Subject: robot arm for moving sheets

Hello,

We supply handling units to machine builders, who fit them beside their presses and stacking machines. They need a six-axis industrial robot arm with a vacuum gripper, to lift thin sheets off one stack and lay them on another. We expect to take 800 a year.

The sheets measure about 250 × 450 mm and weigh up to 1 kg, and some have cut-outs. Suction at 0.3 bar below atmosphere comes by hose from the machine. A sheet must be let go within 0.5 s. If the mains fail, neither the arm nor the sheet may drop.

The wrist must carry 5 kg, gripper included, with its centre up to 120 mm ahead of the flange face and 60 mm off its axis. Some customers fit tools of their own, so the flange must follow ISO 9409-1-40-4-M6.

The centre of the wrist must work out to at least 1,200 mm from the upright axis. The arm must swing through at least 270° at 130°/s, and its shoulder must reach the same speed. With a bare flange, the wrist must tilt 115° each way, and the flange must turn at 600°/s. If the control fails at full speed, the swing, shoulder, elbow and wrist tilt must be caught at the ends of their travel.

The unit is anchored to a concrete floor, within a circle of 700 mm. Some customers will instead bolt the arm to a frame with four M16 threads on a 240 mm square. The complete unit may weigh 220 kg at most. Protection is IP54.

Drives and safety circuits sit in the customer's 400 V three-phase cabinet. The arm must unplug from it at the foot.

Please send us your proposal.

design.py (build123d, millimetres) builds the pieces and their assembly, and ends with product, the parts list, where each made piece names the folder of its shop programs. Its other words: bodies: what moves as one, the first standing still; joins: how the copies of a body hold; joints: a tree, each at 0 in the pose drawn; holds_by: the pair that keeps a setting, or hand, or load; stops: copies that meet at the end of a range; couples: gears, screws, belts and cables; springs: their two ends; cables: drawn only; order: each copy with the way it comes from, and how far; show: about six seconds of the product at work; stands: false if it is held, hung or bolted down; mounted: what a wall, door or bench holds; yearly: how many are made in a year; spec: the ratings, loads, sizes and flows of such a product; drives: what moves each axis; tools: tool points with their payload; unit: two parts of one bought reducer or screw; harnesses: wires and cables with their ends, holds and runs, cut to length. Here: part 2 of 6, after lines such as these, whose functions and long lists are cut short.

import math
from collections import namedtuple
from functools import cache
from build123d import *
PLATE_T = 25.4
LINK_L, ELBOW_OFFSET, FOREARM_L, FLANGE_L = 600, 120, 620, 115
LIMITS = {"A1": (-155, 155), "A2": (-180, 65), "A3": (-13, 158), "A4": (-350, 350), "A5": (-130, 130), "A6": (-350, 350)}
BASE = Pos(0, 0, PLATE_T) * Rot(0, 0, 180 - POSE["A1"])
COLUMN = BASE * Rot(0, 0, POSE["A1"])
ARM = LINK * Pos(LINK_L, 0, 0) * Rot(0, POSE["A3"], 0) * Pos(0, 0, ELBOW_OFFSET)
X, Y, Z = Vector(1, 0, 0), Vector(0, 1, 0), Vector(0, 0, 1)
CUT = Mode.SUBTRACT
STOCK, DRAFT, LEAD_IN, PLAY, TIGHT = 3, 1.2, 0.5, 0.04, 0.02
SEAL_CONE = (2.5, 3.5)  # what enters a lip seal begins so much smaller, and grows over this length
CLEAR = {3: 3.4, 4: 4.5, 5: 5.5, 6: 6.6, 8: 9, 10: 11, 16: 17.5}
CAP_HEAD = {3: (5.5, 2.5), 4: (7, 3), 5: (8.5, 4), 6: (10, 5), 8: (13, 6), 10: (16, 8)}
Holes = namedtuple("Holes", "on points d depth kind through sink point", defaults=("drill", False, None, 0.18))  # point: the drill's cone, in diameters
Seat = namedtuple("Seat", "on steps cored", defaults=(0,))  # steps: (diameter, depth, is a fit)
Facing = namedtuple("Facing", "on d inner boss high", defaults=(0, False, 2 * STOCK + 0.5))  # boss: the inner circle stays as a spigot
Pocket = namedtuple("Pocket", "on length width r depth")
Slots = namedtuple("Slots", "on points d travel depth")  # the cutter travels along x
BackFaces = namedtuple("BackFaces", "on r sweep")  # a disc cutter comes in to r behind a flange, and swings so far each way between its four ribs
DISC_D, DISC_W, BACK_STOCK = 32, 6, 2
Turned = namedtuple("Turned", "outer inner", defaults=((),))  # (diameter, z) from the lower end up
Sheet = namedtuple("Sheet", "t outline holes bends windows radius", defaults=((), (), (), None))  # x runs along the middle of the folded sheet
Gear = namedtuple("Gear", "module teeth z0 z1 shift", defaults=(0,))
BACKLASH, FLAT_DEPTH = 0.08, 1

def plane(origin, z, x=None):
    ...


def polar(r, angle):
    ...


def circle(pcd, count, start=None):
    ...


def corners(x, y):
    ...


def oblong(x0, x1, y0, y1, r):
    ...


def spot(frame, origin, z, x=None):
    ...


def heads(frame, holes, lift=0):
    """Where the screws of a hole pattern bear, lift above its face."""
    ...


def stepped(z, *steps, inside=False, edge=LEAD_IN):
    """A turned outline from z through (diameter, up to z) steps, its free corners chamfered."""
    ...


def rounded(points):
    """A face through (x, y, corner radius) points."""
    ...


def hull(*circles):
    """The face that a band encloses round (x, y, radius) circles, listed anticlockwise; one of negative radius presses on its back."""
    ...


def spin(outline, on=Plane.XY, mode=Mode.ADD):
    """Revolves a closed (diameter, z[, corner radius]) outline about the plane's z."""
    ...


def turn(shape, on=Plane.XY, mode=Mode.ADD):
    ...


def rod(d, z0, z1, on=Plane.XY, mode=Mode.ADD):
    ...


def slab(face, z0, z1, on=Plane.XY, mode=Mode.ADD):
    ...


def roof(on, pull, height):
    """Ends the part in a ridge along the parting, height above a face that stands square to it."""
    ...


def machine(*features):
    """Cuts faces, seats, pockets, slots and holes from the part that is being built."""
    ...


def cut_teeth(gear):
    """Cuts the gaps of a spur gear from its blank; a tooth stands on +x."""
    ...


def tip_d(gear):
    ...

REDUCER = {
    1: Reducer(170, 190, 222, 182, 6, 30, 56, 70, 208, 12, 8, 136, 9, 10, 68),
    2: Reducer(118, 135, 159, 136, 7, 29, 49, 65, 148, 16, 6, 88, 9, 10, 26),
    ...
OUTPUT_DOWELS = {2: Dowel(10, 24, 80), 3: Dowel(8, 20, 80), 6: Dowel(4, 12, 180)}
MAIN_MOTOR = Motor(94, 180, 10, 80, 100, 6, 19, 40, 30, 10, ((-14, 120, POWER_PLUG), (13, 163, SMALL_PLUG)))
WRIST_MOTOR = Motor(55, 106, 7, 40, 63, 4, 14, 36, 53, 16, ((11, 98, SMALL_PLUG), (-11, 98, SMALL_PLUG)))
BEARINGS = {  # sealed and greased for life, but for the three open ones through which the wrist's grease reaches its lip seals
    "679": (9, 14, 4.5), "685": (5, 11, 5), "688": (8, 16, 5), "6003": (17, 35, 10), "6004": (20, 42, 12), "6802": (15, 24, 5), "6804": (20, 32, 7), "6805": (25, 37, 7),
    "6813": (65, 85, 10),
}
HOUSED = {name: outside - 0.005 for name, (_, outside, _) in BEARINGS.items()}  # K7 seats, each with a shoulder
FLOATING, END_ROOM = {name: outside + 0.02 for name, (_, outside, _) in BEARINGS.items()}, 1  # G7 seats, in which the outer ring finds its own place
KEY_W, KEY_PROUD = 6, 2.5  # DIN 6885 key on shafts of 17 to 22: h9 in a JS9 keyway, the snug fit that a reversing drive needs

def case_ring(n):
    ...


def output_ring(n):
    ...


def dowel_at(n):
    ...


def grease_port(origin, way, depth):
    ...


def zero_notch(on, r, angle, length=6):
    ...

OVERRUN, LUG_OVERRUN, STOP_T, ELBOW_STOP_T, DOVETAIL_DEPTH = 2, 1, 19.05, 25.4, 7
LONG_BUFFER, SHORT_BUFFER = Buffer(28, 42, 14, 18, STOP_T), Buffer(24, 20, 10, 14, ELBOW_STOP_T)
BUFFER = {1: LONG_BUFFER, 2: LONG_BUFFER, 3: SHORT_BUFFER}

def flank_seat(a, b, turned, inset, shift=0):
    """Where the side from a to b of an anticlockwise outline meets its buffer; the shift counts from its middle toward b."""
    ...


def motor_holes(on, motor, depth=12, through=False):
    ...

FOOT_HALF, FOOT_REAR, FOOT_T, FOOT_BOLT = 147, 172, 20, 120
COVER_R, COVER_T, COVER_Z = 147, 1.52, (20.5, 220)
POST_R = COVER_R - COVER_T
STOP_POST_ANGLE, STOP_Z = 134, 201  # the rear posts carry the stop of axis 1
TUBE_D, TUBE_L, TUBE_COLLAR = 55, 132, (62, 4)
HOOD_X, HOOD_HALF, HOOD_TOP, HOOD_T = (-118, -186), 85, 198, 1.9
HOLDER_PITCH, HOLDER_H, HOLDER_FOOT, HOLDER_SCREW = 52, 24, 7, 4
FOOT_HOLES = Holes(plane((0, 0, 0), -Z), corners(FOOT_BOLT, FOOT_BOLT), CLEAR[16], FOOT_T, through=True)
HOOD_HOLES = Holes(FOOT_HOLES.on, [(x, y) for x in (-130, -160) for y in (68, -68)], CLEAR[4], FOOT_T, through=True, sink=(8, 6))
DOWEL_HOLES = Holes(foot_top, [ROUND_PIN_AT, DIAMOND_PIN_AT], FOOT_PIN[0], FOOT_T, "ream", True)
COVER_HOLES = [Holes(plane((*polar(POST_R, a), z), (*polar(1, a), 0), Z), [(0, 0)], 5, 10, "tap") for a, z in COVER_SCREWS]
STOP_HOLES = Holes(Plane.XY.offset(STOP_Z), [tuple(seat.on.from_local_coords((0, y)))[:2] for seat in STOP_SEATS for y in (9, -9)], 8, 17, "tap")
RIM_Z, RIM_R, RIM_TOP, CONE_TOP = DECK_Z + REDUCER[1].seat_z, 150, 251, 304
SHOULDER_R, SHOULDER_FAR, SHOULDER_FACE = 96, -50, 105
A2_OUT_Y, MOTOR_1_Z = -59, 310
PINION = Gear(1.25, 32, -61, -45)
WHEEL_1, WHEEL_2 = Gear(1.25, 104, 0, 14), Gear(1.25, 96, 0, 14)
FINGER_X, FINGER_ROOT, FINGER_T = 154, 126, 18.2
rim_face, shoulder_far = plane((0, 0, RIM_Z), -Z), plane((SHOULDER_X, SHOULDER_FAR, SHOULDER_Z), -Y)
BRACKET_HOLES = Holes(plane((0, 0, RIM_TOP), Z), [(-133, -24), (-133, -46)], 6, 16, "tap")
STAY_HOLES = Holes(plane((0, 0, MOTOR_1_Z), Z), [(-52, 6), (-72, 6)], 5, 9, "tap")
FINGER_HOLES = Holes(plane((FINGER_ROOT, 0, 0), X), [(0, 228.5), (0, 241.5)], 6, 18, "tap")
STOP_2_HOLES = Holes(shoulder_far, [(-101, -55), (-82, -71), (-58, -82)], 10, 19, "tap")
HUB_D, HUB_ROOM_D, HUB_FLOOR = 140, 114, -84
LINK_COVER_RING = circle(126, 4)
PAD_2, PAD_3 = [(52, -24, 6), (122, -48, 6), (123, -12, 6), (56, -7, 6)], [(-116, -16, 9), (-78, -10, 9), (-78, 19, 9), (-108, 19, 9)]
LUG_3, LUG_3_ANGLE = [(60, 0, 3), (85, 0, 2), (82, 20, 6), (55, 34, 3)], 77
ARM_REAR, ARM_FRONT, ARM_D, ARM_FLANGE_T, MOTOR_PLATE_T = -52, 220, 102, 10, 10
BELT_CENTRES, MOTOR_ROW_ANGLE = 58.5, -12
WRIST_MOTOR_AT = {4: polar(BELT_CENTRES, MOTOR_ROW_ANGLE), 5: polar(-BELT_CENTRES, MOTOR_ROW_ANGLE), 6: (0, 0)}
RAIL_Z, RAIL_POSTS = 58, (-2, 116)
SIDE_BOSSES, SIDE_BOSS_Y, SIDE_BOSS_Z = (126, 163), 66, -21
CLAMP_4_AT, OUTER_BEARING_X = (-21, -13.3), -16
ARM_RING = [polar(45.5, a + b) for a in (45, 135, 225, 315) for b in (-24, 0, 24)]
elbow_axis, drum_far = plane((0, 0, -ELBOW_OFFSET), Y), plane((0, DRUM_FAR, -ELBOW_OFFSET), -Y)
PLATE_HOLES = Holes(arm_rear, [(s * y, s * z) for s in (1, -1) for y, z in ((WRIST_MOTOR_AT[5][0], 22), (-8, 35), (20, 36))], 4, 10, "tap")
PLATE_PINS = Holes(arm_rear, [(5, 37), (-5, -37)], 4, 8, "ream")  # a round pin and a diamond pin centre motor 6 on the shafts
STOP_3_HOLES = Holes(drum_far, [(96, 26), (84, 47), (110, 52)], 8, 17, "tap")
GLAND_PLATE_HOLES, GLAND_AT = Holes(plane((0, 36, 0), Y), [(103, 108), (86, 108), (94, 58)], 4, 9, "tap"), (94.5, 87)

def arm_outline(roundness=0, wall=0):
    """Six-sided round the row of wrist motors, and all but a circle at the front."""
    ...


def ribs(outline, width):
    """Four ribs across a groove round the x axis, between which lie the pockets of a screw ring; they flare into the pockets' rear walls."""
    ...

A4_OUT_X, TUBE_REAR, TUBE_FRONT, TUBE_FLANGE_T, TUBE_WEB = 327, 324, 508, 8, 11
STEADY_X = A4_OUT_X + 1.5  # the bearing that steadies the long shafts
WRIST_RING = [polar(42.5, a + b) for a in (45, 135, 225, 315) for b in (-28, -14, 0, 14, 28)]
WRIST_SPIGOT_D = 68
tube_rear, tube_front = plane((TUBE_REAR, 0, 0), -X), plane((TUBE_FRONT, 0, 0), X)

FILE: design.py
TUBE_HOLES = Holes(tube_rear.offset(TUBE_REAR - A4_OUT_X), output_ring(4), CLEAR[5], TUBE_WEB + 2, through=True)
TUBE_FLANGE_HOLES = Holes(tube_front, WRIST_RING, CLEAR[4], TUBE_FLANGE_T, through=True)
TUBE_NECK_D, TUBE_SCREW_SEATS = 74, BackFaces(plane((TUBE_FRONT - TUBE_FLANGE_T, 0, 0), -X), 38, 24)  # the heads clear the cast neck by 2
TUBE_BACK_FACE = Facing(plane((A4_OUT_X + TUBE_WEB, 0, 0), X), 54, high=4)
TUBE_REAR_END = [
    Facing(tube_rear, 104, 50), Seat(tube_rear, [(REDUCER[4].out_d, A4_OUT_X - TUBE_REAR, True), (FLOATING["6804"], 16, True)], 24), TUBE_HOLES,
    zero_notch(tube_rear, 45, -90),
]
TUBE_FRONT_END = [Facing(tube_front, 104, 54), Seat(tube_front, [(WRIST_SPIGOT_D, 4, True)], 58), TUBE_FLANGE_HOLES]


@cache
def tube_casting():
    flange = TUBE_FRONT - TUBE_FLANGE_T - BACK_STOCK
    with BuildPart() as part:
        spin([(0, TUBE_REAR - 5), (94, TUBE_REAR - 5), (94, 334, 60), (72, 442, 110), (87, 475, 1), (TUBE_NECK_D, 478, 4), (TUBE_NECK_D, flange, 2), (95, flange), (95, TUBE_FRONT + 5),
            (0, TUBE_FRONT + 5)], Plane.YZ)
        roof(tube_rear, Y, STOCK)
        roof(tube_front, Y, STOCK)
        ribs([(70, 473), (85.6, 473), (94.6, flange - 2), (94.6, flange + 1), (70, flange + 1)], 14)
    return part.part


@cache
def tube_core():
    with BuildPart() as part:
        web = A4_OUT_X + TUBE_WEB + 2
        spin([(0, TUBE_REAR - 35), (27, TUBE_REAR - 35), (27, web - 8), (35, web - 2), (35, web), (80, web, 4), (60, 436, 60), (60, TUBE_FRONT + 40),
            (0, TUBE_FRONT + 40)], Plane.YZ)  # its funnel leads the steady bearing in
    return part.part


def make_forearm_tube():
    with BuildPart() as part:
        add(tube_casting())
        add(tube_core(), mode=CUT)
        machine(*TUBE_REAR_END, TUBE_BACK_FACE, *TUBE_FRONT_END, TUBE_SCREW_SEATS)
    return part.part


# ---------------------------------------------------------------- wrist housing and fork; their origin is the wrist centre
WRIST_REAR, WRIST_R, WRIST_FAR, WRIST_NEAR = TUBE_FRONT - FOREARM_L, 44.5, -34, 41
A5_OUT_Y, A6_OUT_X = 48.5, 107
CROSS_BEARINGS = (22, 38)  # from the wrist's middle plane
STUB_D, STUB_END, NECK_BEARING, NECK_SEAL_AT, CROSS_SEAL_AT, PILOT_BEARING_X = 25, 43, 40, 58, 33, 50
NECK_SEAL, CROSS_SEAL, BOSS_RING, BOSS_RING_ROOM = (24, 35, 7), (8, 14, 4), (24, 1.5), (26.3, 2)  # they shut the two grease chambers
SEAL_RACE_L, SEAL_RACE_AT = 20, NECK_BEARING + BEARINGS["6003"][2]  # the neck seal runs on a hardened ring, and clears all of the shaft on its way there
STOP_5_R, STOP_5_PIN, STOP_5_BUFFER = 31, (8, 18), (15, 7)  # a sleeved pin runs in a groove of the belt cheek
CHEEK_R, CHEEK_IN, CHEEK_OUT, CHEEK_END, FORK_FAR = 45, 42, 58, 84, -35
CROSS_X = 63  # second cross shaft
NOSE_END = A6_OUT_X - REDUCER[6].seat_z
CHEEK_SCREWS = [(62, 21), (62, -21), (76, 18), (76, -18)]
WRIST_NECK = [(0, WRIST_REAR - 8), (95, WRIST_REAR - 8), (95, -103, 4), (57, -68, 50), (50, -30), (0, -30)]
FORK_SWING = LIMITS["A5"][1] + 5  # two hollows in the fork leave room for the neck while the buffer is squeezed

wrist_rear, wrist_near, wrist_far = plane((WRIST_REAR, 0, 0), -X), plane((0, WRIST_NEAR, 0), Y), plane((0, -STUB_END, 0), -Y)
A5_SEAT = WRIST_NEAR - A5_OUT_Y + REDUCER[5].seat_z
CASE_5_HOLES = Holes(wrist_near.offset(-A5_SEAT), case_ring(5), 3, 8, "tap")
scallops = lambda way: [Pocket(plane((-86, 46 * way, z), Y * way), 22, 20, 5, 17) for z in (16, -16)]
STOP_5_HOLE = Holes(plane((-STOP_5_R, WRIST_FAR, 0), -Y), [(0, 0)], STOP_5_PIN[0], STOP_5_PIN[1] - STOP_5_BUFFER[1], "ream")
PORTS_5 = [grease_port(way * WRIST_R, way, 13) for way in (Z, -Z)]
WRIST_NEAR_SIDE = [
    Facing(wrist_near, 94, 40),
    Seat(wrist_near, [(81, A5_SEAT, False), (REDUCER[5].pilot_d, A5_SEAT + 16, True), (46, WRIST_NEAR + CROSS_BEARINGS[0], False), (HOUSED["688"], WRIST_NEAR + CROSS_BEARINGS[0] + 5, True)]),
    CASE_5_HOLES, *scallops(1),
]
WRIST_FAR_SIDE = [
    Facing(wrist_far, 40), Facing(plane((0, WRIST_FAR, 0), -Y), 94, STUB_D, True, STUB_END + WRIST_FAR + 1),
    Seat(wrist_far, [(HOUSED["688"], 5, True), (CROSS_SEAL[1], 17, True)]), STOP_5_HOLE, *scallops(-1),
    zero_notch(plane((0, WRIST_FAR, 0), -Y), WRIST_R - 3, 90),
]
CIRCLIP_GROOVE = Facing(plane((-NECK_BEARING - BEARINGS["6003"][2] - 1.6, 0, 0), X), 37, high=1.6)  # DIN 472, 35 x 1.5
WRIST_REAR_END = [
    Facing(wrist_rear.offset(3), 104, 44), Facing(wrist_rear, 112, WRIST_SPIGOT_D - PLAY, True),
    Seat(wrist_rear.offset(-46), [(HOUSED["6003"], -WRIST_REAR - NECK_BEARING - 46, True), (33, -WRIST_REAR - 56, False)]), Holes(wrist_rear, WRIST_RING, 4, 7.5, "tap"),
]

fork_side, nose_end = plane((CROSS_X, FORK_FAR, 0), -Y), plane((NOSE_END, 0, 0), X)
FORK_RING_HOLES = Holes(plane((0, CHEEK_OUT - 4.5, 0), Y), output_ring(5), CLEAR[4], 15, through=True)
CHEEK_HOLES = Holes(plane((0, FORK_FAR, 0), -Y), CHEEK_SCREWS, 4, 8.5, "tap")
CASE_6_HOLES = Holes(nose_end, case_ring(6), 3, 7, "tap")
OIL_HOLE = Holes(plane((73, 40, 0), Y), [(0, 0)], 6, 27, "tap", True)
PORT_6 = grease_port((CROSS_X + 6, -14, -30), -Z, 22)
GAUGE_HOLE = Holes(plane((-36, CHEEK_OUT, -3), Y), [(0, 0)], 4, 9, "tap", sink=(8.5, 2))
FORK_NEAR_SIDE = [
    Facing(FORK_RING_HOLES.on, 60, 42, True, 6), FORK_RING_HOLES, Holes(plane((0, CHEEK_OUT, 0), Y), [(0, 11), (0, -11)], 4, 4.5, "tap"),
    Pocket(plane((76, CHEEK_OUT + 1, 0), Y), 22, 25, 5, 19), OIL_HOLE, GAUGE_HOLE,
]
FORK_FAR_SIDE = [
    Pocket(plane((66, FORK_FAR - 4, 0), -Y), 60, 84, 10, 4),
    Seat(plane((0, CHEEK_IN - 4, 0), -Y), [(92, 4, False), (REDUCER[5].out_d, A5_OUT_Y - CHEEK_IN + 4, True)]),
    Seat(fork_side, [(*BOSS_RING_ROOM, False), (BOSS_RING[0], 28, True), (17, 31, False)]), CHEEK_HOLES,
]
FORK_NOSE = [
    Facing(nose_end, 72), Seat(nose_end, [(REDUCER[6].pilot_d, 6, True), (27, 20, False)]), CASE_6_HOLES, zero_notch(nose_end, 29.5, 180),
    Seat(nose_end.offset(-20), [(13, 10, False), (FLOATING["685"], NOSE_END - 20 - PILOT_BEARING_X + END_ROOM / 2, True)]),
]


@cache
def wrist_casting():
    with BuildPart() as part:
        spin(WRIST_NECK, plane((0, 0, 0), X, Z))
        roof(wrist_rear, Y, 2 * STOCK)
        spin([(0, -STUB_END - 2), (30, -STUB_END - 2), (32, WRIST_FAR - 2), (2 * WRIST_R - 1.6, WRIST_FAR - 2), (2 * WRIST_R, 0, 120), (2 * WRIST_R - 1.8, WRIST_NEAR + 2),
            (0, WRIST_NEAR + 2)], plane((0, 0, 0), Y))
        fillet(part.edges(Select.NEW), 4)
    return part.part


@cache
def wrist_core():
    with BuildPart() as part:
        spin([(0, WRIST_REAR - 40), (56, WRIST_REAR - 40), (56, -104), (46, -92), (43, -65), (28, -65), (28, 0), (0, 0)], Plane.YZ)
        spin([(0, -19), (67, -19, 4), (67, 10, 4), (56, 16), (56, 29), (76, 29), (76, WRIST_NEAR + 2), (74, 75), (0, 75)], plane((0, 0, 0), Y))
    return part.part


def make_wrist_housing():
    with BuildPart() as part:
        add(wrist_casting())
        add(wrist_core(), mode=CUT)
        machine(*WRIST_NEAR_SIDE, *WRIST_FAR_SIDE, *WRIST_REAR_END, CIRCLIP_GROOVE, *PORTS_5)
    return part.part


def cheek_outline(inset=0):
    return hull((0, 0, CHEEK_R - inset), (CHEEK_END - 9, -19, 9 - inset), (CHEEK_END - 9, 19, 9 - inset))


@cache
def fork_casting():
    with BuildPart() as part:
        plan = lambda d: rounded([(-60, FORK_FAR - 3 + d), (CHEEK_END - 0.1 - d, FORK_FAR - 3 + d), (CHEEK_END - 0.1 - d, 34 - d), (66 - d, CHEEK_OUT - d, 25), (-60, CHEEK_OUT - d)])
        loft([Pos(0, 0, z) * plan(abs(z) / 50) for z in (-50, 0, 50)], ruled=True)
        slab(cheek_outline(), -70, 70, Plane.XZ, Mode.INTERSECT)
        fillet([e for e in part.edges() if e.bounding_box().min.Y > 30 and abs((e @ 0.5).Z) > 1], 4)
        relief = [(-70, -60), (88, -60), (46.8, -10.5, 6), (46.3, 0), (46.8, 10.5, 6), (88, 60), (-70, 60)]  # clears the wrist housing
        inside = [(-80, -70), (CHEEK_IN - 1.6, -70), (CHEEK_IN - STOCK, 0), (CHEEK_IN - 1.6, 70), (-80, 70)]
        add(slab(rounded(relief), -60, 70, Plane.XZ, Mode.PRIVATE) & slab(rounded(inside), -80, 90, Plane.YZ, Mode.PRIVATE), mode=CUT)
        spin([(0, 68), (54, 68), (65, 79, 4), (61, NOSE_END + 15), (0, NOSE_END + 15)], plane((0, 0, 0), X, Z))
        fillet(part.edges(Select.NEW), 3)
        roof(nose_end, Z, STOCK)
        for way in (1, -1):
            spin(WRIST_NECK, plane((0, 0, 0), X.rotate(Axis.Y, way * FORK_SWING), Y), CUT)
    return part.part


def make_fork():
    with BuildPart() as part:
        add(fork_casting())
        machine(*FORK_NEAR_SIDE, *FORK_FAR_SIDE, *FORK_NOSE, PORT_6)
    return part.part


# ---------------------------------------------------------------- spur stages of axes 1 and 2
WHEEL_1_Z, WHEEL_2_Y = MOTOR_1_Z + PINION.z0 + 1, SHOULDER_FACE + PINION.z0 + 1
PINION_BLANK = Turned(stepped(PINION.z0, (tip_d(PINION), PINION.z1), (34, -6)), stepped(PINION.z0, (MAIN_MOTOR.shaft_d, -6), inside=True))
# The bearing of wheel 1 is pressed onto its hub at the bench, so that no force goes through the reducer; the wheel's screws lie outside it
WHEEL_1_PILOT, WHEEL_1_BEARING_Z, WHEEL_1_BORE, WHEEL_1_PCD = 6, 17, TUBE_D + 2, 108
WHEEL_1_END = WHEEL_1_BEARING_Z + BEARINGS["6813"][2]
WHEEL_1_BLANK = Turned(
    [*stepped(0, (tip_d(WHEEL_1), WHEEL_1.z1)), (72, WHEEL_1.z1), *stepped(WHEEL_1.z1 + 1, (69, WHEEL_1_BEARING_Z), (BEARINGS["6813"][0], WHEEL_1_END))[1:]],
    stepped(0, (REDUCER[1].journal_d, WHEEL_1_PILOT + 1), (WHEEL_1_BORE, WHEEL_1_END), inside=True),
)
WHEEL_2_BORE = 22
WHEEL_2_BLANK = Turned(stepped(0, (tip_d(WHEEL_2), WHEEL_2.z1), (40, 24)), stepped(0, (WHEEL_2_BORE, 24), inside=True))
WHEEL_1_HOLES = Holes(Plane.XY.offset(WHEEL_1.z1), circle(WHEEL_1_PCD, 6), CLEAR[5], WHEEL_1.z1, through=True, sink=(10, 5.5))


def set_screw_hole(hub_d, bore_d, z, size, way=X):
    return Holes(plane(way * hub_d / 2 + Z * z, way, Z), [(0, 0)], size, (hub_d - bore_d) / 2 + 1, "tap", True)


PINION_SCREW, WHEEL_2_SCREW = set_screw_hole(34, MAIN_MOTOR.shaft_d, -20, 5, Y), set_screw_hole(40, WHEEL_2_BORE, 19, 5, Y)


def keyway(bore, z0, z1, play=0.0, mode=CUT):
    slab(rounded(oblong(0, bore / 2 + KEY_PROUD + 0.3 - 10 * play, (play - KEY_W) / 2, (KEY_W - play) / 2, 0)), z0, z1, mode=mode)


def flat(d, z0, z1):
    slab(rounded(oblong(d / 2 - FLAT_DEPTH, d, -d, d, 0)), z0, z1, mode=CUT)


def bore_flat(d, z0, z1):
    """The flat of a D-shaped bore."""
    half = math.sqrt(FLAT_DEPTH * d) + 0.2
    slab(rounded(oblong(d / 2 - FLAT_DEPTH, d / 2 + 0.2, -half, half, 0)), z0, z1)


def make_motor_pinion():
    with BuildPart() as part:
        turn(PINION_BLANK)
        cut_teeth(PINION)
        keyway(MAIN_MOTOR.shaft_d, PINION.z0, 0)
        machine(PINION_SCREW)
    return part.part


def make_axis_1_wheel():
    with BuildPart() as part:
        turn(WHEEL_1_BLANK)
        cut_teeth(WHEEL_1)
        machine(WHEEL_1_HOLES)
    return part.part


def make_axis_2_wheel():
    with BuildPart() as part:
        turn(WHEEL_2_BLANK)
        cut_teeth(WHEEL_2)
        keyway(WHEEL_2_BORE, 0, 30)
        machine(WHEEL_2_SCREW)
    return part.part


TUBE_RING, TUBE_RING_ROOM, TUBE_BORE = (57, 2), 1.6, 48  # the O-ring seals the collar, and presses it against the reducer
CABLE_TUBE = Turned(
    [*stepped(0.2 - TUBE_COLLAR[1], (TUBE_RING[0], TUBE_RING_ROOM - TUBE_COLLAR[1]), (TUBE_COLLAR[0] - PLAY, 0), (TUBE_D, TUBE_L), edge=0.3)[:-2],
        (TUBE_D, TUBE_L - SEAL_CONE[1]), (TUBE_D - SEAL_CONE[0], TUBE_L)],
    stepped(0.2 - TUBE_COLLAR[1], (TUBE_BORE, TUBE_L), inside=True, edge=1.2),
)


def make_cable_tube():
    with BuildPart() as part:
        turn(CABLE_TUBE)
    return part.part


# ---------------------------------------------------------------- wrist drive: belts, nested shafts, mitre gears; z runs along the forearm
GEAR_HOUSING_END = A4_OUT_X - REDUCER[4].seat_z
GEAR_HOUSING = Turned(
    [*stepped(ARM_FRONT - 3, (74 - PLAY, ARM_FRONT), (ARM_D, 230))[:-2], (ARM_D, 232), (98.6, 270), (97.8, 270), (95, GEAR_HOUSING_END - LEAD_IN), (94, GEAR_HOUSING_END)],
    stepped(ARM_FRONT - 3, (66, 266), (REDUCER[4].pilot_d, GEAR_HOUSING_END), inside=True),
)
GEAR_HOUSING_REAR = Holes(plane((0, 0, ARM_FRONT), -Z), ARM_RING, 4, 10, "tap")
CASE_4_HOLES = Holes(Plane.XY.offset(GEAR_HOUSING_END), case_ring(4), 4, 12, "tap")
GEAR_HOUSING_NOTCH, PORT_4 = zero_notch(CASE_4_HOLES.on, 45, 90), Holes(plane((0, -48, 285), -Y), [(0, 0)], 6, 13, "tap", True, (13, 0.4))

MOTOR_FACE = ARM_REAR - MOTOR_PLATE_T
BELT_W, BELT_T, BELT_PITCH = 9, 1.3, 3
GROOVE_R, GROOVE_TIP_R, PITCH_LINE = 0.95, 0.3, 0.38  # round grooves to ISO 13050 for 3M belts
BELT_X, WRIST_BELT_AT = {4: -31.5, 5: -45}, 50.2
CLAMP_L, CLAMP_SLIT, CLAMP_SEAT, CLAMP_WALL = 7, 1, 4, 3.3
Pulley = namedtuple("Pulley", "teeth z0 z1 blank clamp cuts", defaults=(None, ()))
Clamp = namedtuple("Clamp", "bore z free")  # a slit hub; free: the way to its open end


def pulley_d(teeth):
    return round(BELT_PITCH * teeth / math.pi - 2 * PITCH_LINE, 2)


def flanged_rim(teeth, middle, flange_d, t):
    return (flange_d, middle - 5), (pulley_d(teeth), middle + 5), (flange_d, middle + 5 + t)


ARM_TEETH, WRIST_TEETH, HUB_X, MIDDLE_BEARING_X, INPUT_4_X = 36, 20, -58, -37.5, 250
MOTOR_PULLEY = Pulley(ARM_TEETH, HUB_X + CLAMP_L, -22.5, Turned(  # its nose leads into the belt
    [*stepped(HUB_X, (28, HUB_X + CLAMP_L), (pulley_d(ARM_TEETH), BELT_X[4] + 5), edge=0), (28, -22.5)], stepped(HUB_X, (WRIST_MOTOR.shaft_d, -22.5), inside=True),
), Clamp(WRIST_MOTOR.shaft_d, HUB_X + 3, -1))
PULLEY_5 = Pulley(ARM_TEETH, BELT_X[5] - 5, BELT_X[5] + 5, Turned(
    stepped(HUB_X, (29, HUB_X + CLAMP_L), *flanged_rim(ARM_TEETH, BELT_X[5], 38, 1), (17.6, MIDDLE_BEARING_X), edge=0.3), stepped(HUB_X, (15, MIDDLE_BEARING_X), inside=True, edge=0.3),
), Clamp(15, HUB_X + 3, -1))
# The seat of the middle shaft's bearing turns under the pull of belt 5; an O-ring keeps the outer ring from creeping round in it, and lets it float
CREEP_RING_X = MIDDLE_BEARING_X + BEARINGS["6802"][2] / 2
CREEP_RING_GROOVE = Facing(Plane.XY.offset(CREEP_RING_X - BOSS_RING_ROOM[1] / 2), BOSS_RING_ROOM[0], high=BOSS_RING_ROOM[1])
PULLEY_4 = Pulley(ARM_TEETH, BELT_X[4] - 5, BELT_X[4] + 5, Turned(
    stepped(MIDDLE_BEARING_X, *flanged_rim(ARM_TEETH, BELT_X[4], 38, 1), (34, OUTER_BEARING_X - 1.5), (23.6, OUTER_BEARING_X), edge=0.3),
    stepped(MIDDLE_BEARING_X, (FLOATING["6802"], MIDDLE_BEARING_X + 5 + END_ROOM), (20, OUTER_BEARING_X), inside=True, edge=0.3),
), Clamp(20, CLAMP_4_AT[0], 1), (CREEP_RING_GROOVE,))
CROSS_SEAT = (WRIST_BELT_AT - 5.7, WRIST_BELT_AT + 5.7)
WRIST_PULLEY = Pulley(WRIST_TEETH, *CROSS_SEAT, Turned(stepped(CROSS_SEAT[0], (pulley_d(WRIST_TEETH), CROSS_SEAT[1])), [(8, z) for z in CROSS_SEAT]))
FLANGED_WRIST_PULLEY = Pulley(WRIST_TEETH, WRIST_BELT_AT - 5, WRIST_BELT_AT + 5,
    Turned(stepped(CROSS_SEAT[0], *flanged_rim(WRIST_TEETH, WRIST_BELT_AT, 22, 0.7), edge=0.2), WRIST_PULLEY.blank.inner))
INPUT_4_CLAMP = Clamp(21, A4_OUT_X - INPUT_4_X - 3.5, 1)

# A half turn of the eccentric lengthens the wrist belt's path from 187.6 to 190.9; as drawn it is 189
IDLER_AT, IDLER_THROW, IDLER_D = (CROSS_X / 2, 13), 2.5, BEARINGS["6802"][1]

Mitre = namedtuple("Mitre", "module bore hub_d collar_d length collar_l", defaults=(1,))
MITRE_TEETH, MITRE_FACE, MITRE_PIN, MITRE_PIN_Z, SHANK_D = 20, 5, (2, 14), 14, 12
MITRE_5_PINION, MITRE_5_WHEEL = Mitre(1.5, HOUSED["688"], 25, 22, NECK_BEARING), Mitre(1.5, 0, 20, SHANK_D + TIGHT, A5_OUT_Y - REDUCER[5].length + 16, 16)
MITRE_6 = Mitre(1, 8, 14, 10.4, CROSS_BEARINGS[0])  # its hub turns 1 clear inside the pinion of axis 5
MITRE_6_OUT = MITRE_6._replace(length=17)

# The inner shaft runs in motor 6, in a bearing at the joint of the middle and pinion shafts and in one inside the pinion: it whirls above 8500 rpm, against 6000 in use.
# The first of these comes from the motor end, over a spline and a shank that are smaller than its bore, and is pressed against a shoulder.
SHAFT_JOINT_X, SHAFT_JOINT_D, INNER_STEADY_X, PINION_SHAFT_END = (275, 290), 15, 291, FOREARM_L - MITRE_6.length - BEARINGS["688"][2]
SPLINE, INNER_SHANK_D = Gear(0.5, 15, MOTOR_FACE - 14, MOTOR_FACE, 0.2), 8.8
OUTER_SHAFT = Turned(
    stepped(-31, (PULLEY_4.clamp.bore, OUTER_BEARING_X + 7), (22.225, INPUT_4_X), (INPUT_4_CLAMP.bore - PLAY / 2, INPUT_4_X + 16), edge=0.3), [(17, -31), (17, INPUT_4_X + 16)],
)
MIDDLE_SHAFT = Turned(
    stepped(HUB_X, (PULLEY_5.clamp.bore, MIDDLE_BEARING_X + 5), (15.875, SHAFT_JOINT_X[0]), (SHAFT_JOINT_D + 1.5 * TIGHT, SHAFT_JOINT_X[1]), edge=0.3), [(11, HUB_X), (11, SHAFT_JOINT_X[1])],
)
PINION_SEAT = (round(MITRE_5_PINION.bore), FOREARM_L - NECK_BEARING, PINION_SHAFT_END)
PINION_SHAFT = Turned(
    stepped(SHAFT_JOINT_X[0], (19.6, STEADY_X), (20, STEADY_X + 7), (20.637, FOREARM_L - SEAL_RACE_AT - SEAL_RACE_L),
        (17, PINION_SEAT[1]), (PINION_SEAT[0] + TIGHT, PINION_SHAFT_END), edge=0.3),
    stepped(SHAFT_JOINT_X[0], (SHAFT_JOINT_D, SHAFT_JOINT_X[1] + 0.5), (FLOATING["679"], INNER_STEADY_X + BEARINGS["679"][2] + END_ROOM), (11, PINION_SHAFT_END), inside=True, edge=0.2),
)
SPLINE_RELIEF = (6.3, SPLINE.z1, SPLINE.z1 + 12)  # the hob runs out in it
INNER_SHAFT = Turned([
    *stepped(SPLINE.z0, (tip_d(SPLINE), SPLINE.z1))[:2], (tip_d(SPLINE), SPLINE.z1), *((SPLINE_RELIEF[0], z) for z in SPLINE_RELIEF[1:]),
    (tip_d(SPLINE), SPLINE_RELIEF[2]), (INNER_SHANK_D, SPLINE_RELIEF[2] + 0.1), (INNER_SHANK_D, INNER_STEADY_X - 2),
    *stepped(INNER_STEADY_X - 1, (BEARINGS["679"][0], INNER_STEADY_X + BEARINGS["679"][2]), (9.525, PINION_SHAFT_END), (8, FOREARM_L - 9), edge=0.2)[1:],
])
CROSS_SHAFT = Turned([(6, 9), *stepped(11, (8, CROSS_BEARINGS[1] + 5), (10.4, CROSS_SEAT[0]), (8 + TIGHT, CROSS_SEAT[1]), edge=0.3)[1:]])  # its cone opens the seal's lip


def pin_hole(d, z):
    return Holes(plane((d / 2, 0, z), X, Z), [(0, 0)], MITRE_PIN[0], d, "ream", True)


INNER_SHAFT_PIN, CROSS_SHAFT_PIN = pin_hole(8, FOREARM_L - MITRE_PIN_Z), pin_hole(8, MITRE_PIN_Z)


def clamp_screw(clamp):
    """The thread in the far jaw of a slit hub."""
    return Holes(plane((-CLAMP_SLIT / 2, clamp.bore / 2 + CLAMP_WALL, clamp.z), X, Z), [(0, 0)], 3, 12, "tap", True)


def clamp_seat(clamp):
    return clamp_screw(clamp).on.offset(CLAMP_SEAT + CLAMP_SLIT / 2)


def slit_hub(clamp):
    """Slits a hub along and half across, so that its screw draws it shut."""
    root, end = clamp.z - 3.5 * clamp.free, clamp.z + 9 * clamp.free
    slab(rounded(oblong(-CLAMP_SLIT / 2, CLAMP_SLIT / 2, 0, 30, 0)), *sorted((root, end)), mode=CUT)
    slab(rounded(oblong(-30, 30, 0, 30, 0)), root - 0.4, root + 0.4, mode=CUT)
    slab(rounded(oblong(CLAMP_SEAT, 30, clamp.bore / 2 + 0.3, 30, 0)), *sorted((root, clamp.z + 3.5 * clamp.free)), mode=CUT)
    rod(CLEAR[3], -CLAMP_SEAT, 0, clamp_seat(clamp), CUT)
    machine(clamp_screw(clamp))


def make_gear_housing():
    with BuildPart() as part:
        turn(GEAR_HOUSING)
        machine(GEAR_HOUSING_REAR, CASE_4_HOLES, GEAR_HOUSING_NOTCH, PORT_4)
    return part.part


def make_outer_shaft():
    with BuildPart() as part:
        turn(OUTER_SHAFT)
    return part.part


def make_middle_shaft():
    with BuildPart() as part:
        turn(MIDDLE_SHAFT)
    return part.part


def make_pinion_shaft():
    with BuildPart() as part:
        turn(PINION_SHAFT)
        flat(*PINION_SEAT)
    return part.part


def make_inner_shaft():
    with BuildPart() as part:
        turn(INNER_SHAFT)
        cut_teeth(SPLINE)
        machine(INNER_SHAFT_PIN)
    return part.part

def make_cross_shaft():
    with BuildPart() as part:
        turn(CROSS_SHAFT)
        flat(8, *CROSS_SEAT)
        machine(CROSS_SHAFT_PIN)
    return part.part


TENSION_ROOM, NUT_ROOM = 3, 4.5  # motors 4 and 5 slide in slots to tension the belts; their square nuts lie in the plate
motor_plate_face = plane((0, 0, -MOTOR_PLATE_T), -Z, -X)
motor_row = lambda at, z, way: plane((*at, z), way, (*polar(1, MOTOR_ROW_ANGLE), 0))
SLIDING_SCREWS = [(y + u, z + v) for y, z in (WRIST_MOTOR_AT[4], WRIST_MOTOR_AT[5]) for u, v in circle(WRIST_MOTOR.pcd, 4)]
NUT_SLOTS = [Slots(motor_row(at, 0, Z), [(0, 0)], 7.938, TENSION_ROOM + 3.5, NUT_ROOM) for at in SLIDING_SCREWS]
MOTOR_PLATE_CUTS = [
    *(Seat(plane((*at, -MOTOR_PLATE_T), -Z), [(WRIST_MOTOR.pilot_d + TENSION_ROOM * (n < 6), MOTOR_PLATE_T + 0.5, n == 6)]) for n, at in WRIST_MOTOR_AT.items()),
    *(Slots(motor_row(at, -MOTOR_PLATE_T, -Z), [(0, 0)], 4.763, TENSION_ROOM, MOTOR_PLATE_T - NUT_ROOM + 0.5) for at in SLIDING_SCREWS),
    motor_holes(motor_plate_face, WRIST_MOTOR, MOTOR_PLATE_T, True), Holes(motor_plate_face, PLATE_PINS.points, PLATE_PINS.d, MOTOR_PLATE_T, "ream", True),
    Holes(motor_plate_face, PLATE_HOLES.points, CLEAR[4], MOTOR_PLATE_T, through=True, sink=(8, 4.5)),
]


def make_motor_plate():
    with BuildPart() as part:
        slab(arm_outline(), -MOTOR_PLATE_T, 0)
        machine(*NUT_SLOTS, *MOTOR_PLATE_CUTS)
    return part.part


# The belt cheek is the fork's far side; its z runs outward from the wrist's middle plane
BELT_CHEEK_Z, BELT_FLOOR, CHEEK_BOSS_D = (-FORK_FAR, 56.5), 44, BOSS_RING[0] - PLAY
cheek_face = Plane.XY.offset(BELT_CHEEK_Z[1])
BELT_COVER_HOLES = Holes(cheek_face, [(-26, 26), (-26, -26), (50, 28), (50, -28)], 3, 7, "tap")
CHEEK_SCREW_HOLES = Holes(cheek_face, CHEEK_SCREWS, CLEAR[4], BELT_CHEEK_Z[1] - BELT_CHEEK_Z[0], through=True, sink=(8, 8.5))
BELT_CHEEK_INSIDE = [
    Facing(plane((CROSS_X, 0, BELT_CHEEK_Z[0]), -Z), 230, CHEEK_BOSS_D, True, BELT_CHEEK_Z[0] - CROSS_BEARINGS[0]),
    Seat(plane((0, 0, BELT_CHEEK_Z[0]), -Z), [(HOUSED["6805"], 7, True), (31, 10, False)]),
    Seat(plane((CROSS_X, 0, CROSS_BEARINGS[0]), -Z), [(HOUSED["688"], 5, True), (CROSS_SEAL[1], 17, True)]),
    zero_notch(plane((0, 0, BELT_CHEEK_Z[0]), -Z), CHEEK_R - 2, -90),
]
IDLER_HOLE = Holes(Plane((IDLER_AT[0] + IDLER_THROW, IDLER_AT[1], BELT_FLOOR)), [(0, 0)], 4, BELT_FLOOR - BELT_CHEEK_Z[0], "tap", True)
STOP_GROOVE_W, STOP_GROOVE_DEPTH, STOP_GROOVE_END = 15.875, 7, 180 - LIMITS["A5"][1]  # the sleeve's play in the groove is the overrun
ECCENTRIC = Turned(stepped(BELT_FLOOR, (17.6, WRIST_BELT_AT - 5), (15, WRIST_BELT_AT + 5), edge=0.3))
ECCENTRIC_HOLE = Holes(Plane.XY.offset(WRIST_BELT_AT + 5), [(IDLER_THROW, 0)], 4.2, WRIST_BELT_AT + 5 - BELT_FLOOR, through=True, sink=(7.5, 4.2))
SPANNER_HOLES = Holes(ECCENTRIC_HOLE.on, [(-3, 3.5), (-3, -3.5)], 2.5, 4)
BELT_CHEEK_OUTSIDE = [
    Seat(IDLER_HOLE.on.offset(BELT_CHEEK_Z[1] - BELT_FLOOR), [(IDLER_D + 2 * IDLER_THROW + 2, BELT_CHEEK_Z[1] - BELT_FLOOR, False)]), IDLER_HOLE,
    Pocket(Plane((CROSS_X / 2, 0, BELT_CHEEK_Z[1])), CROSS_X + 29, 29, 10, BELT_CHEEK_Z[1] - BELT_FLOOR),
    Seat(Plane((CROSS_X, 0, BELT_FLOOR)), [(HOUSED["688"], BELT_FLOOR - CROSS_BEARINGS[1], True)]), CHEEK_SCREW_HOLES, BELT_COVER_HOLES,
]


def stop_groove_line():
    return Pos(0, 0, BELT_CHEEK_Z[0]) * Edge.make_three_point_arc(*(polar(STOP_5_R, a) for a in (STOP_GROOVE_END, 180, -STOP_GROOVE_END)))


def make_belt_cheek():
    with BuildPart() as part:
        slab(cheek_outline(), CROSS_BEARINGS[0], BELT_CHEEK_Z[1])
        machine(*BELT_CHEEK_INSIDE, *BELT_CHEEK_OUTSIDE)
        extrude(Face(stop_groove_line().offset_2d(STOP_GROOVE_W / 2)), STOP_GROOVE_DEPTH, dir=Z, mode=CUT)
    return part.part


def make_idler_eccentric():
    with BuildPart() as part:
        turn(ECCENTRIC)
        machine(ECCENTRIC_HOLE, SPANNER_HOLES)
    return part.part


# Tool flange to ISO 9409-1-40-4-M6: 50 h8 outside, 25 H7 centre, 4 x M6 and a 6 H7 pin hole on a 40 circle; its face is z = 0
# Its own screws are sunk outside the centring bore, which is free for its whole depth; they hold 59 N m by friction, and a dowel keeps the zero
FLANGE_T = FLANGE_L - A6_OUT_X
TOOL_FLANGE = Turned(stepped(-FLANGE_T - 1.5, (50, 0)), stepped(-FLANGE_T - 1.5, (REDUCER[6].out_d, -FLANGE_T), (25, 0), inside=True, edge=0.3))
TOOL_HOLES = Holes(Plane.XY, circle(40, 4), 6, FLANGE_T + 1.5, "tap", True)
TOOL_PIN = Holes(Plane.XY, [(20, 0)], 6, FLANGE_T + 1.5, "ream", True)
FLANGE_HOLES = Holes(Plane.XY, output_ring(6), CLEAR[3], FLANGE_T, through=True, sink=(6, 3.5))
FLANGE_DOWEL_HOLE = Holes(Plane.XY, [dowel_at(6)], OUTPUT_DOWELS[6].d, FLANGE_T, "ream", True)
FLANGE_NOTCH = zero_notch(Plane.XY, 24, -90)


def make_tool_flange():
    with BuildPart() as part:
        turn(TOOL_FLANGE)
        machine(TOOL_HOLES, TOOL_PIN, FLANGE_HOLES, FLANGE_DOWEL_HOLE, FLANGE_NOTCH)
    return part.part


# ---------------------------------------------------------------- floor plate, covers and brackets
PLATE_D, ANCHOR_PCD, ANCHOR_D, SLIT = 620, 572, 16, 4
PLATE_EDGE, SLIT_CORNER = 0.5, 1  # rim, slits and anchor holes have their edges broken, and the corners of the slits are rounded
ANCHORS, ANCHOR_STUD = circle(ANCHOR_PCD, 12, 0), (8, 40)
PLATE_THREADS = Holes(Plane.XY.offset(PLATE_T), FOOT_HOLES.points, 16, PLATE_T, "tap", True)
PLATE_DOWELS = Holes(Plane.XY.offset(PLATE_T), DOWEL_HOLES.points, DOWEL_HOLES.d, PLATE_T, "ream", True)
ANCHOR_HOLES = Holes(Plane.XY.offset(PLATE_T), ANCHORS, ANCHOR_D, PLATE_T, through=True)


def floor_plate_outline():
    with BuildSketch(mode=Mode.PRIVATE) as sketch:
        Circle(PLATE_D / 2)
        with PolarLocations(PLATE_D / 2, len(ANCHORS)):
            Rectangle(PLATE_D - ANCHOR_PCD - ANCHOR_D + 3, SLIT, mode=CUT)
        fillet(sketch.edges().filter_by(GeomType.CIRCLE).vertices(), SLIT_CORNER)
    return sketch.face()


def make_floor_plate():
    with BuildPart() as part:
        slab(floor_plate_outline(), 0, PLATE_T)
        machine(PLATE_THREADS, PLATE_DOWELS, ANCHOR_HOLES)
        chamfer(part.faces().sort_by(Axis.Z)[-1].outer_wire().edges(), PLATE_EDGE)
    return part.part


COVER_ARC, COVER_NOTCH = (0.2, 161), (143, HOOD_TOP + 1.5)  # degrees from the front; the start and the top of the opening for the connector box


def make_near_base_cover():
    wall = lambda z0, z1, more=0: Plane.XZ.location * rounded(oblong(POST_R - more, COVER_R + more, z0, z1, 0))
    with BuildPart() as part:
        revolve(Rot(0, 0, COVER_ARC[0]) * wall(*COVER_Z), Axis.Z, COVER_ARC[1] - COVER_ARC[0])
        revolve(Rot(0, 0, COVER_NOTCH[0]) * wall(0, COVER_NOTCH[1], 1), Axis.Z, 180 - COVER_NOTCH[0], mode=CUT)
        for hole in COVER_HOLES[:4]:
            rod(6, -2, 4, hole.on, CUT)
    return part.part


def make_far_base_cover():
    with BuildPart() as part:
        mirror(make_near_base_cover(), Plane.XZ)
    return part.part


# The hood is the sides and the inner wall of the connector box; the frame, its roof, floor and the rim of its opening, is welded in all round
HOOD_L, HOOD_H, FRAME_HALF = HOOD_X[0] - HOOD_X[1] - HOOD_T / 2, HOOD_TOP - FOOT_T - HOOD_T, HOOD_HALF - HOOD_T / 2
TRUNK_D, SLEEVE_D, CONDUIT_D, ENTRY_D, ENTRY_Z = 23, 18, 31, 37, FOOT_T + HOLDER_H
HOOD = Sheet(HOOD_T, oblong(0, 2 * (HOOD_L + HOOD_HALF), FOOT_T, HOOD_TOP, 3), [(HOOD_L + HOOD_HALF, ENTRY_Z, ENTRY_D)], [(HOOD_L, 90), (HOOD_L + 2 * HOOD_HALF, 90)])
HOOD_AT = spot(BASE, (HOOD_X[1], HOOD_HALF + HOOD_T / 2, 0), -Y, X)
GASKET_T, GASKET_ROOM, CLINCH_HOLE = 3, 2, 5.4
FRAME_X = HOOD_X[1] + HOOD_T + GASKET_ROOM
FRAME_L = HOOD_X[0] - FRAME_X - 1.5 * HOOD_T
OPENING, ROOF_SCREW = oblong(-70.5, 70.5, 37, 181, 3), (-161, 63)
PANEL_SCREWS = [(y, z) for y in (-76.5, 0, 76.5) for z in (31, 109, 187) if y or z != 109]
on_frame = lambda y, z, size: (FRAME_L + z - FOOT_T - HOOD_T / 2, -y, size)
FRAME = Sheet(
    HOOD_T, oblong(0, 2 * FRAME_L + HOOD_H, -FRAME_HALF, FRAME_HALF, HOOD_T),
    [*(on_frame(*p, CLINCH_HOLE) for p in PANEL_SCREWS), *((HOOD_X[0] - HOOD_T - x, y, CLINCH_HOLE) for x, y in HOOD_HOLES.points),
        (2 * FRAME_L + HOOD_H - HOOD_X[0] + HOOD_T + ROOF_SCREW[0], -ROOF_SCREW[1], CLINCH_HOLE)],
    [(FRAME_L, 90), (FRAME_L + HOOD_H, 90)], [[on_frame(*p) for p in OPENING]],
)
FRAME_AT = spot(BASE, (HOOD_X[0] - HOOD_T, 0, FOOT_T), Z, -X)

X30_AT, X31_AT, AIR_AT, INSULATOR_AT, PANEL_EARTH_AT = (-44, 84), (12, 90), [(48, 96), (46, 64)], (62, 44), (-12, 50)
X30_SIZE, X30_SCREWS = (43, 93), corners(16, 41.5)  # bulkhead housing of size 10 B
BOARD_SIZE, BOARD_Z, BOARD_HOLES, STANDOFF_L = (138, 66), 147, [(65, 29), (-65, 29), (-65, -17), (65, -17)], 16
RESOLVER_HEADER_X, DATA_HEADER_AT = [22 * (k - 2.5) for k in range(6)], (64, 0)
PANEL = Sheet(
    HOOD_T, oblong(0.5 - FRAME_HALF, FRAME_HALF - 0.5, FOOT_T + 2 * HOOD_T, HOOD_TOP - 2 * HOOD_T, 2),
    [*((*p, CLEAR[4]) for p in PANEL_SCREWS), (*X31_AT, 20.4), (*INSULATOR_AT, 6.6), *((*p, 14.4) for p in AIR_AT), (*PANEL_EARTH_AT, CLINCH_HOLE),
        *((X30_AT[0] + y, X30_AT[1] + z, CLINCH_HOLE) for y, z in X30_SCREWS), *((y, BOARD_Z + z, 4.2) for y, z in BOARD_HOLES)],
    windows=[[(X30_AT[0] + y, X30_AT[1] + z, 2) for y, z in corners(17.5, 32.5)]],
)
GASKET = Sheet(GASKET_T, PANEL.outline, [(*p, CLEAR[4]) for p in PANEL_SCREWS], windows=[OPENING])
PANEL_AT = spot(BASE, (HOOD_X[1], 0, 0), X)
on_panel = lambda y, z, out=0: spot(BASE, (HOOD_X[1] - out, y, z), -X)
SOCKET_FIXINGS, PANEL_EARTH = [on_panel(X30_AT[0] + y, X30_AT[1] + z) for y, z in X30_SCREWS], on_panel(*PANEL_EARTH_AT)
ROOF_EARTH = BASE * Pos(*ROOF_SCREW, HOOD_TOP)
FRAME_FIXINGS = [*(on_panel(*p, HOOD_X[1] - FRAME_X) for p in PANEL_SCREWS), *heads(BASE, HOOD_HOLES, -FOOT_T), ROOF_EARTH]
EARTH_LUGS = [place * Pos(0, 0, -HOOD_T - 2) * Rot(180, 0, 0) for place in (PANEL_EARTH, ROOF_EARTH)]  # on the bare faces of clinch nuts
BOARD_AT = spot(BASE, (HOOD_X[1] + STANDOFF_L, 0, BOARD_Z), X)

BRACKET_T, STAY_T = 3.04, 4.76
LINK_COVER = Sheet(1.9, Face(Wire.make_circle(HUB_D / 2 - 1)), [(*p, CLEAR[4]) for p in LINK_COVER_RING])
BELT_COVER = Sheet(1.9, cheek_outline(0.5), [(*p, CLEAR[3]) for p in BELT_COVER_HOLES.points])

# Cable brackets on the column and at the elbow
OUTRIGGER_T, OUTRIGGER_BEND = 6.35, 159
LOOP_HOLDER = plane((OUTRIGGER_BEND + OUTRIGGER_T / 2, -24, 66), X)
LOOP_HOLDER_HOLES = Holes(LOOP_HOLDER, circle(HOLDER_PITCH, 2, 0), HOLDER_SCREW, OUTRIGGER_T, "tap", True)
OUTRIGGER = Sheet(
    OUTRIGGER_T, [(12, -152, 5), (80, -152, 30), (138, -57, 6), (236, -57, 5), (236, 9, 5), (122, 9, 8), (112, -56, 20), (58, -116, 20), (12, -116, 5)],
    [(-y, x, CLEAR[6]) for x, y in BRACKET_HOLES.points], [(OUTRIGGER_BEND, 90)], radius=9,
)
OUTRIGGER_AT = spot(COLUMN, (0, 0, RIM_TOP), Z, -Y)
UPRIGHT_X, UPRIGHT_FOOT, UPRIGHT_H, TRUNK_Y = -117, 28, 126, -42
UPRIGHT = Sheet(STAY_T, oblong(0, UPRIGHT_FOOT + UPRIGHT_H, TRUNK_Y - 31, TRUNK_Y + 31, 4), bends=[(UPRIGHT_FOOT, 90)])
UPRIGHT_HOLES = Holes(Plane((UPRIGHT_FOOT - UPRIGHT_X, 0, STAY_T)), BRACKET_HOLES.points, CLEAR[6], STAY_T, through=True)
UPRIGHT_AT = COLUMN * Pos(UPRIGHT_X - UPRIGHT_FOOT, 0, RIM_TOP + OUTRIGGER_T)
TRUNK_HOLDER = plane((UPRIGHT_FOOT + STAY_T / 2, TRUNK_Y, UPRIGHT_H - 10), X)
TRUNK_HOLDER_HOLES = Holes(TRUNK_HOLDER, circle(HOLDER_PITCH, 2, 0), HOLDER_SCREW, STAY_T, "tap", True)
# The stay clamps the trunk on axis 1, above the column; below it the trunk is only twisted, and touches nothing
STAY_FOOT, STAY_H, STAY_PITCH = 56, 142, 38
STAY_X, STAY_HALF = -HOLDER_H - STAY_T / 2 - STAY_FOOT, STAY_PITCH / 2 + 4
AXIS_STAY = Sheet(STAY_T, oblong(0, STAY_FOOT + STAY_H, -STAY_HALF, STAY_HALF, 4), [(x - STAY_X, y, CLEAR[5]) for x, y in STAY_HOLES.points], [(STAY_FOOT, 90)])
AXIS_STAY_AT = COLUMN * Pos(STAY_X, 0, MOTOR_1_Z)
AXIS_HOLDER_HOLES = Holes(plane((STAY_FOOT + STAY_T / 2, 0, STAY_H - 8), X), circle(STAY_PITCH, 2, 0), HOLDER_SCREW, STAY_T, "tap", True)
ELBOW_LEG, ELBOW_SHELF, ELBOW_TILT, ELBOW_STRIP = 70, 132, 35, (53, 89)
ELBOW_FOOT = plane((sum(SIDE_BOSSES) / 2, -SIDE_BOSS_Y, SIDE_BOSS_Z), -Y, (-Z).rotate(Axis.Y, ELBOW_TILT)).location * Pos(-22, 0)
ELBOW_BRACKET = Sheet(
    STAY_T, [(-4, 18, 8), (30, -31, 8), (46, -20, 8), (56, ELBOW_STRIP[0], 3), *((ELBOW_LEG + ELBOW_SHELF, y, 5) for y in ELBOW_STRIP), (44, ELBOW_STRIP[1], 8)],
    [(*tuple(Plane(ELBOW_FOOT).to_local_coords(Vector(x, 0, SIDE_BOSS_Z)))[:2], CLEAR[6]) for x in SIDE_BOSSES], [(ELBOW_LEG, 90)],
)
ELBOW_BRACKET_AT = ARM * ELBOW_FOOT
ELBOW_HOLDER = plane((ELBOW_LEG - STAY_T / 2, sum(ELBOW_STRIP) / 2, ELBOW_SHELF - 30), -X, Z)
ELBOW_HOLDER_HOLES = Holes(ELBOW_HOLDER, circle(HOLDER_PITCH, 2, 0), HOLDER_SCREW, STAY_T, "tap", True)

INTERFACE_X, INTERFACE_W, INTERFACE_LEG = 111, 76, 38
INTERFACE_PORTS, INTERFACE_STUD = [(INTERFACE_W + 22, 60), (INTERFACE_W + 22, 95)], (32, 62)
INTERFACE = Sheet(
    BRACKET_T, oblong(0, INTERFACE_W + INTERFACE_LEG, 12, 119, 4),
    [*((x - INTERFACE_X, -SIDE_BOSS_Z, CLEAR[6]) for x in SIDE_BOSSES), (*INTERFACE_STUD, CLEAR[6]), *((*p, d) for p, d in zip(INTERFACE_PORTS, (14.4, 16.4))),
     *((x, 99, 21) for x in (19, 51)), *((x + u, 99 + v, 3.4) for x in (19, 51) for u, v in corners(12, 12))],
    [(INTERFACE_W, 90)],
)
INTERFACE_THREADS = Holes(Plane.XY.offset(BRACKET_T), [(62, 42), (66, 50)], 3, BRACKET_T, "tap", True)
INTERFACE_AT = spot(ARM, (INTERFACE_X, SIDE_BOSS_Y, 0), Y)

RAIL_T, RAIL_X, RAIL_HALF, HOSE_Z = 6.35, (-62, 350), 45, 95
GUIDE_X, GUIDE_PITCH, OUTER_GUIDE = (336, 56), 56, (-19, 186)
BAR_SCREWS = [(20, 12), (18, 32)]
RAIL = Sheet(RAIL_T, [(RAIL_X[0], -30, 3), (RAIL_X[0] + 15, -RAIL_HALF, 3), (RAIL_X[1], -RAIL_HALF, 3), (RAIL_X[1], RAIL_HALF, 3), (RAIL_X[0] + 15, RAIL_HALF, 3),
    (RAIL_X[0], 30, 3)], [*((x, 0, CLEAR[8]) for x in RAIL_POSTS), *((*p, CLEAR[6]) for p in BAR_SCREWS)])
GUIDE_HOLES = Holes(Plane.XY.offset(RAIL_T), [(x, y * GUIDE_PITCH / 2) for x in GUIDE_X for y in (1, -1)], 5, RAIL_T, "tap", True)
HOLDER_BAR = Sheet(OUTRIGGER_T, [(8, 2, 3), (34, 2, 3), (34, 45, 20), (-2, 222, 3), (-40, 222, 3), (-4, 45, 20)], [(*p, CLEAR[6]) for p in BAR_SCREWS])
OUTER_GUIDE_HOLES = Holes(Plane((*OUTER_GUIDE, OUTRIGGER_T)), circle(GUIDE_PITCH, 2), 5, OUTRIGGER_T, "tap", True)
RAIL_AT = ARM * Pos(0, 0, RAIL_Z)
BAR_AT = RAIL_AT * Pos(0, 0, RAIL_T)

FINGER_FRONT = 173
FINGER = Sheet(FINGER_T, [(FINGER_X, STOP_Z + 1, 2), (FINGER_FRONT, STOP_Z + 1, 3), (FINGER_FRONT, 262, 8), (140, 275, 20), (128, 275, 3), (114, 257, 3), (FINGER_X, 257, 4), (FINGER_X, 248, 4),
    (FINGER_ROOT, 248, 1), (FINGER_ROOT, RIM_Z, 1), (FINGER_X, RIM_Z, 2)], [])
FINGER_AT = spot(COLUMN, (0, FINGER_T / 2, 0), -Y)
FINGER_SCREW_HOLES = Holes(plane((FINGER_FRONT, 0, FINGER_T / 2), X), [(z, 0) for _, z in FINGER_HOLES.points], CLEAR[6], FINGER_FRONT - FINGER_ROOT, through=True, sink=(11, 8))
finger_side = [(x, way * FINGER_T / 2) for way in (1, -1) for x in (RIM_R + LONG_BUFFER.width, RIM_R)[::way]]
beyond = {name: (low - OVERRUN, high + OVERRUN) for name, (low, high) in LIMITS.items()}
BUFFER_SEATS = {
    1: [flank_seat(*finger_side[:2], beyond["A1"][1], 0), flank_seat(*finger_side[2:], beyond["A1"][0], 0)],
    2: [flank_seat(*PAD_2[2:], -beyond["A2"][0], 0.5, -15), flank_seat(*PAD_2[:2], -beyond["A2"][1], 0.5, 11)],
    3: [flank_seat(*PAD_3[:2], beyond["A3"][1], 2), flank_seat((HUB_D / 2 + 0.5, 0), (HUB_D / 2 + 0.5 + SHORT_BUFFER.width, 0), LUG_3_ANGLE + LIMITS["A3"][0] - LUG_OVERRUN, 1.1)],
}
STOP_AT = {1: BASE * Pos(0, 0, STOP_Z), 2: COLUMN * shoulder_far.location, 3: ARM * drum_far.location}
STOP_RADII, STOP_PLATE_NOTCH = (118, POST_R - 1), zero_notch(Plane.XY.offset(STOP_T), RIM_R - 5, 180, 34)
STOP_SCREW_HOLES = {n: Holes(Plane.XY.offset(BUFFER[n].t), holes.points, CLEAR[holes.d], BUFFER[n].t, through=True, sink=(CAP_HEAD[holes.d][0] + 1, holes.d + 0.5))
    for n, holes in ((1, STOP_HOLES), (2, STOP_2_HOLES), (3, STOP_3_HOLES))}
GLAND_PLATE = Sheet(1.9, oblong(78, 111, 52, 114, 3), [*((*p, CLEAR[4]) for p in GLAND_PLATE_HOLES.points), (*GLAND_AT, 16.4)])
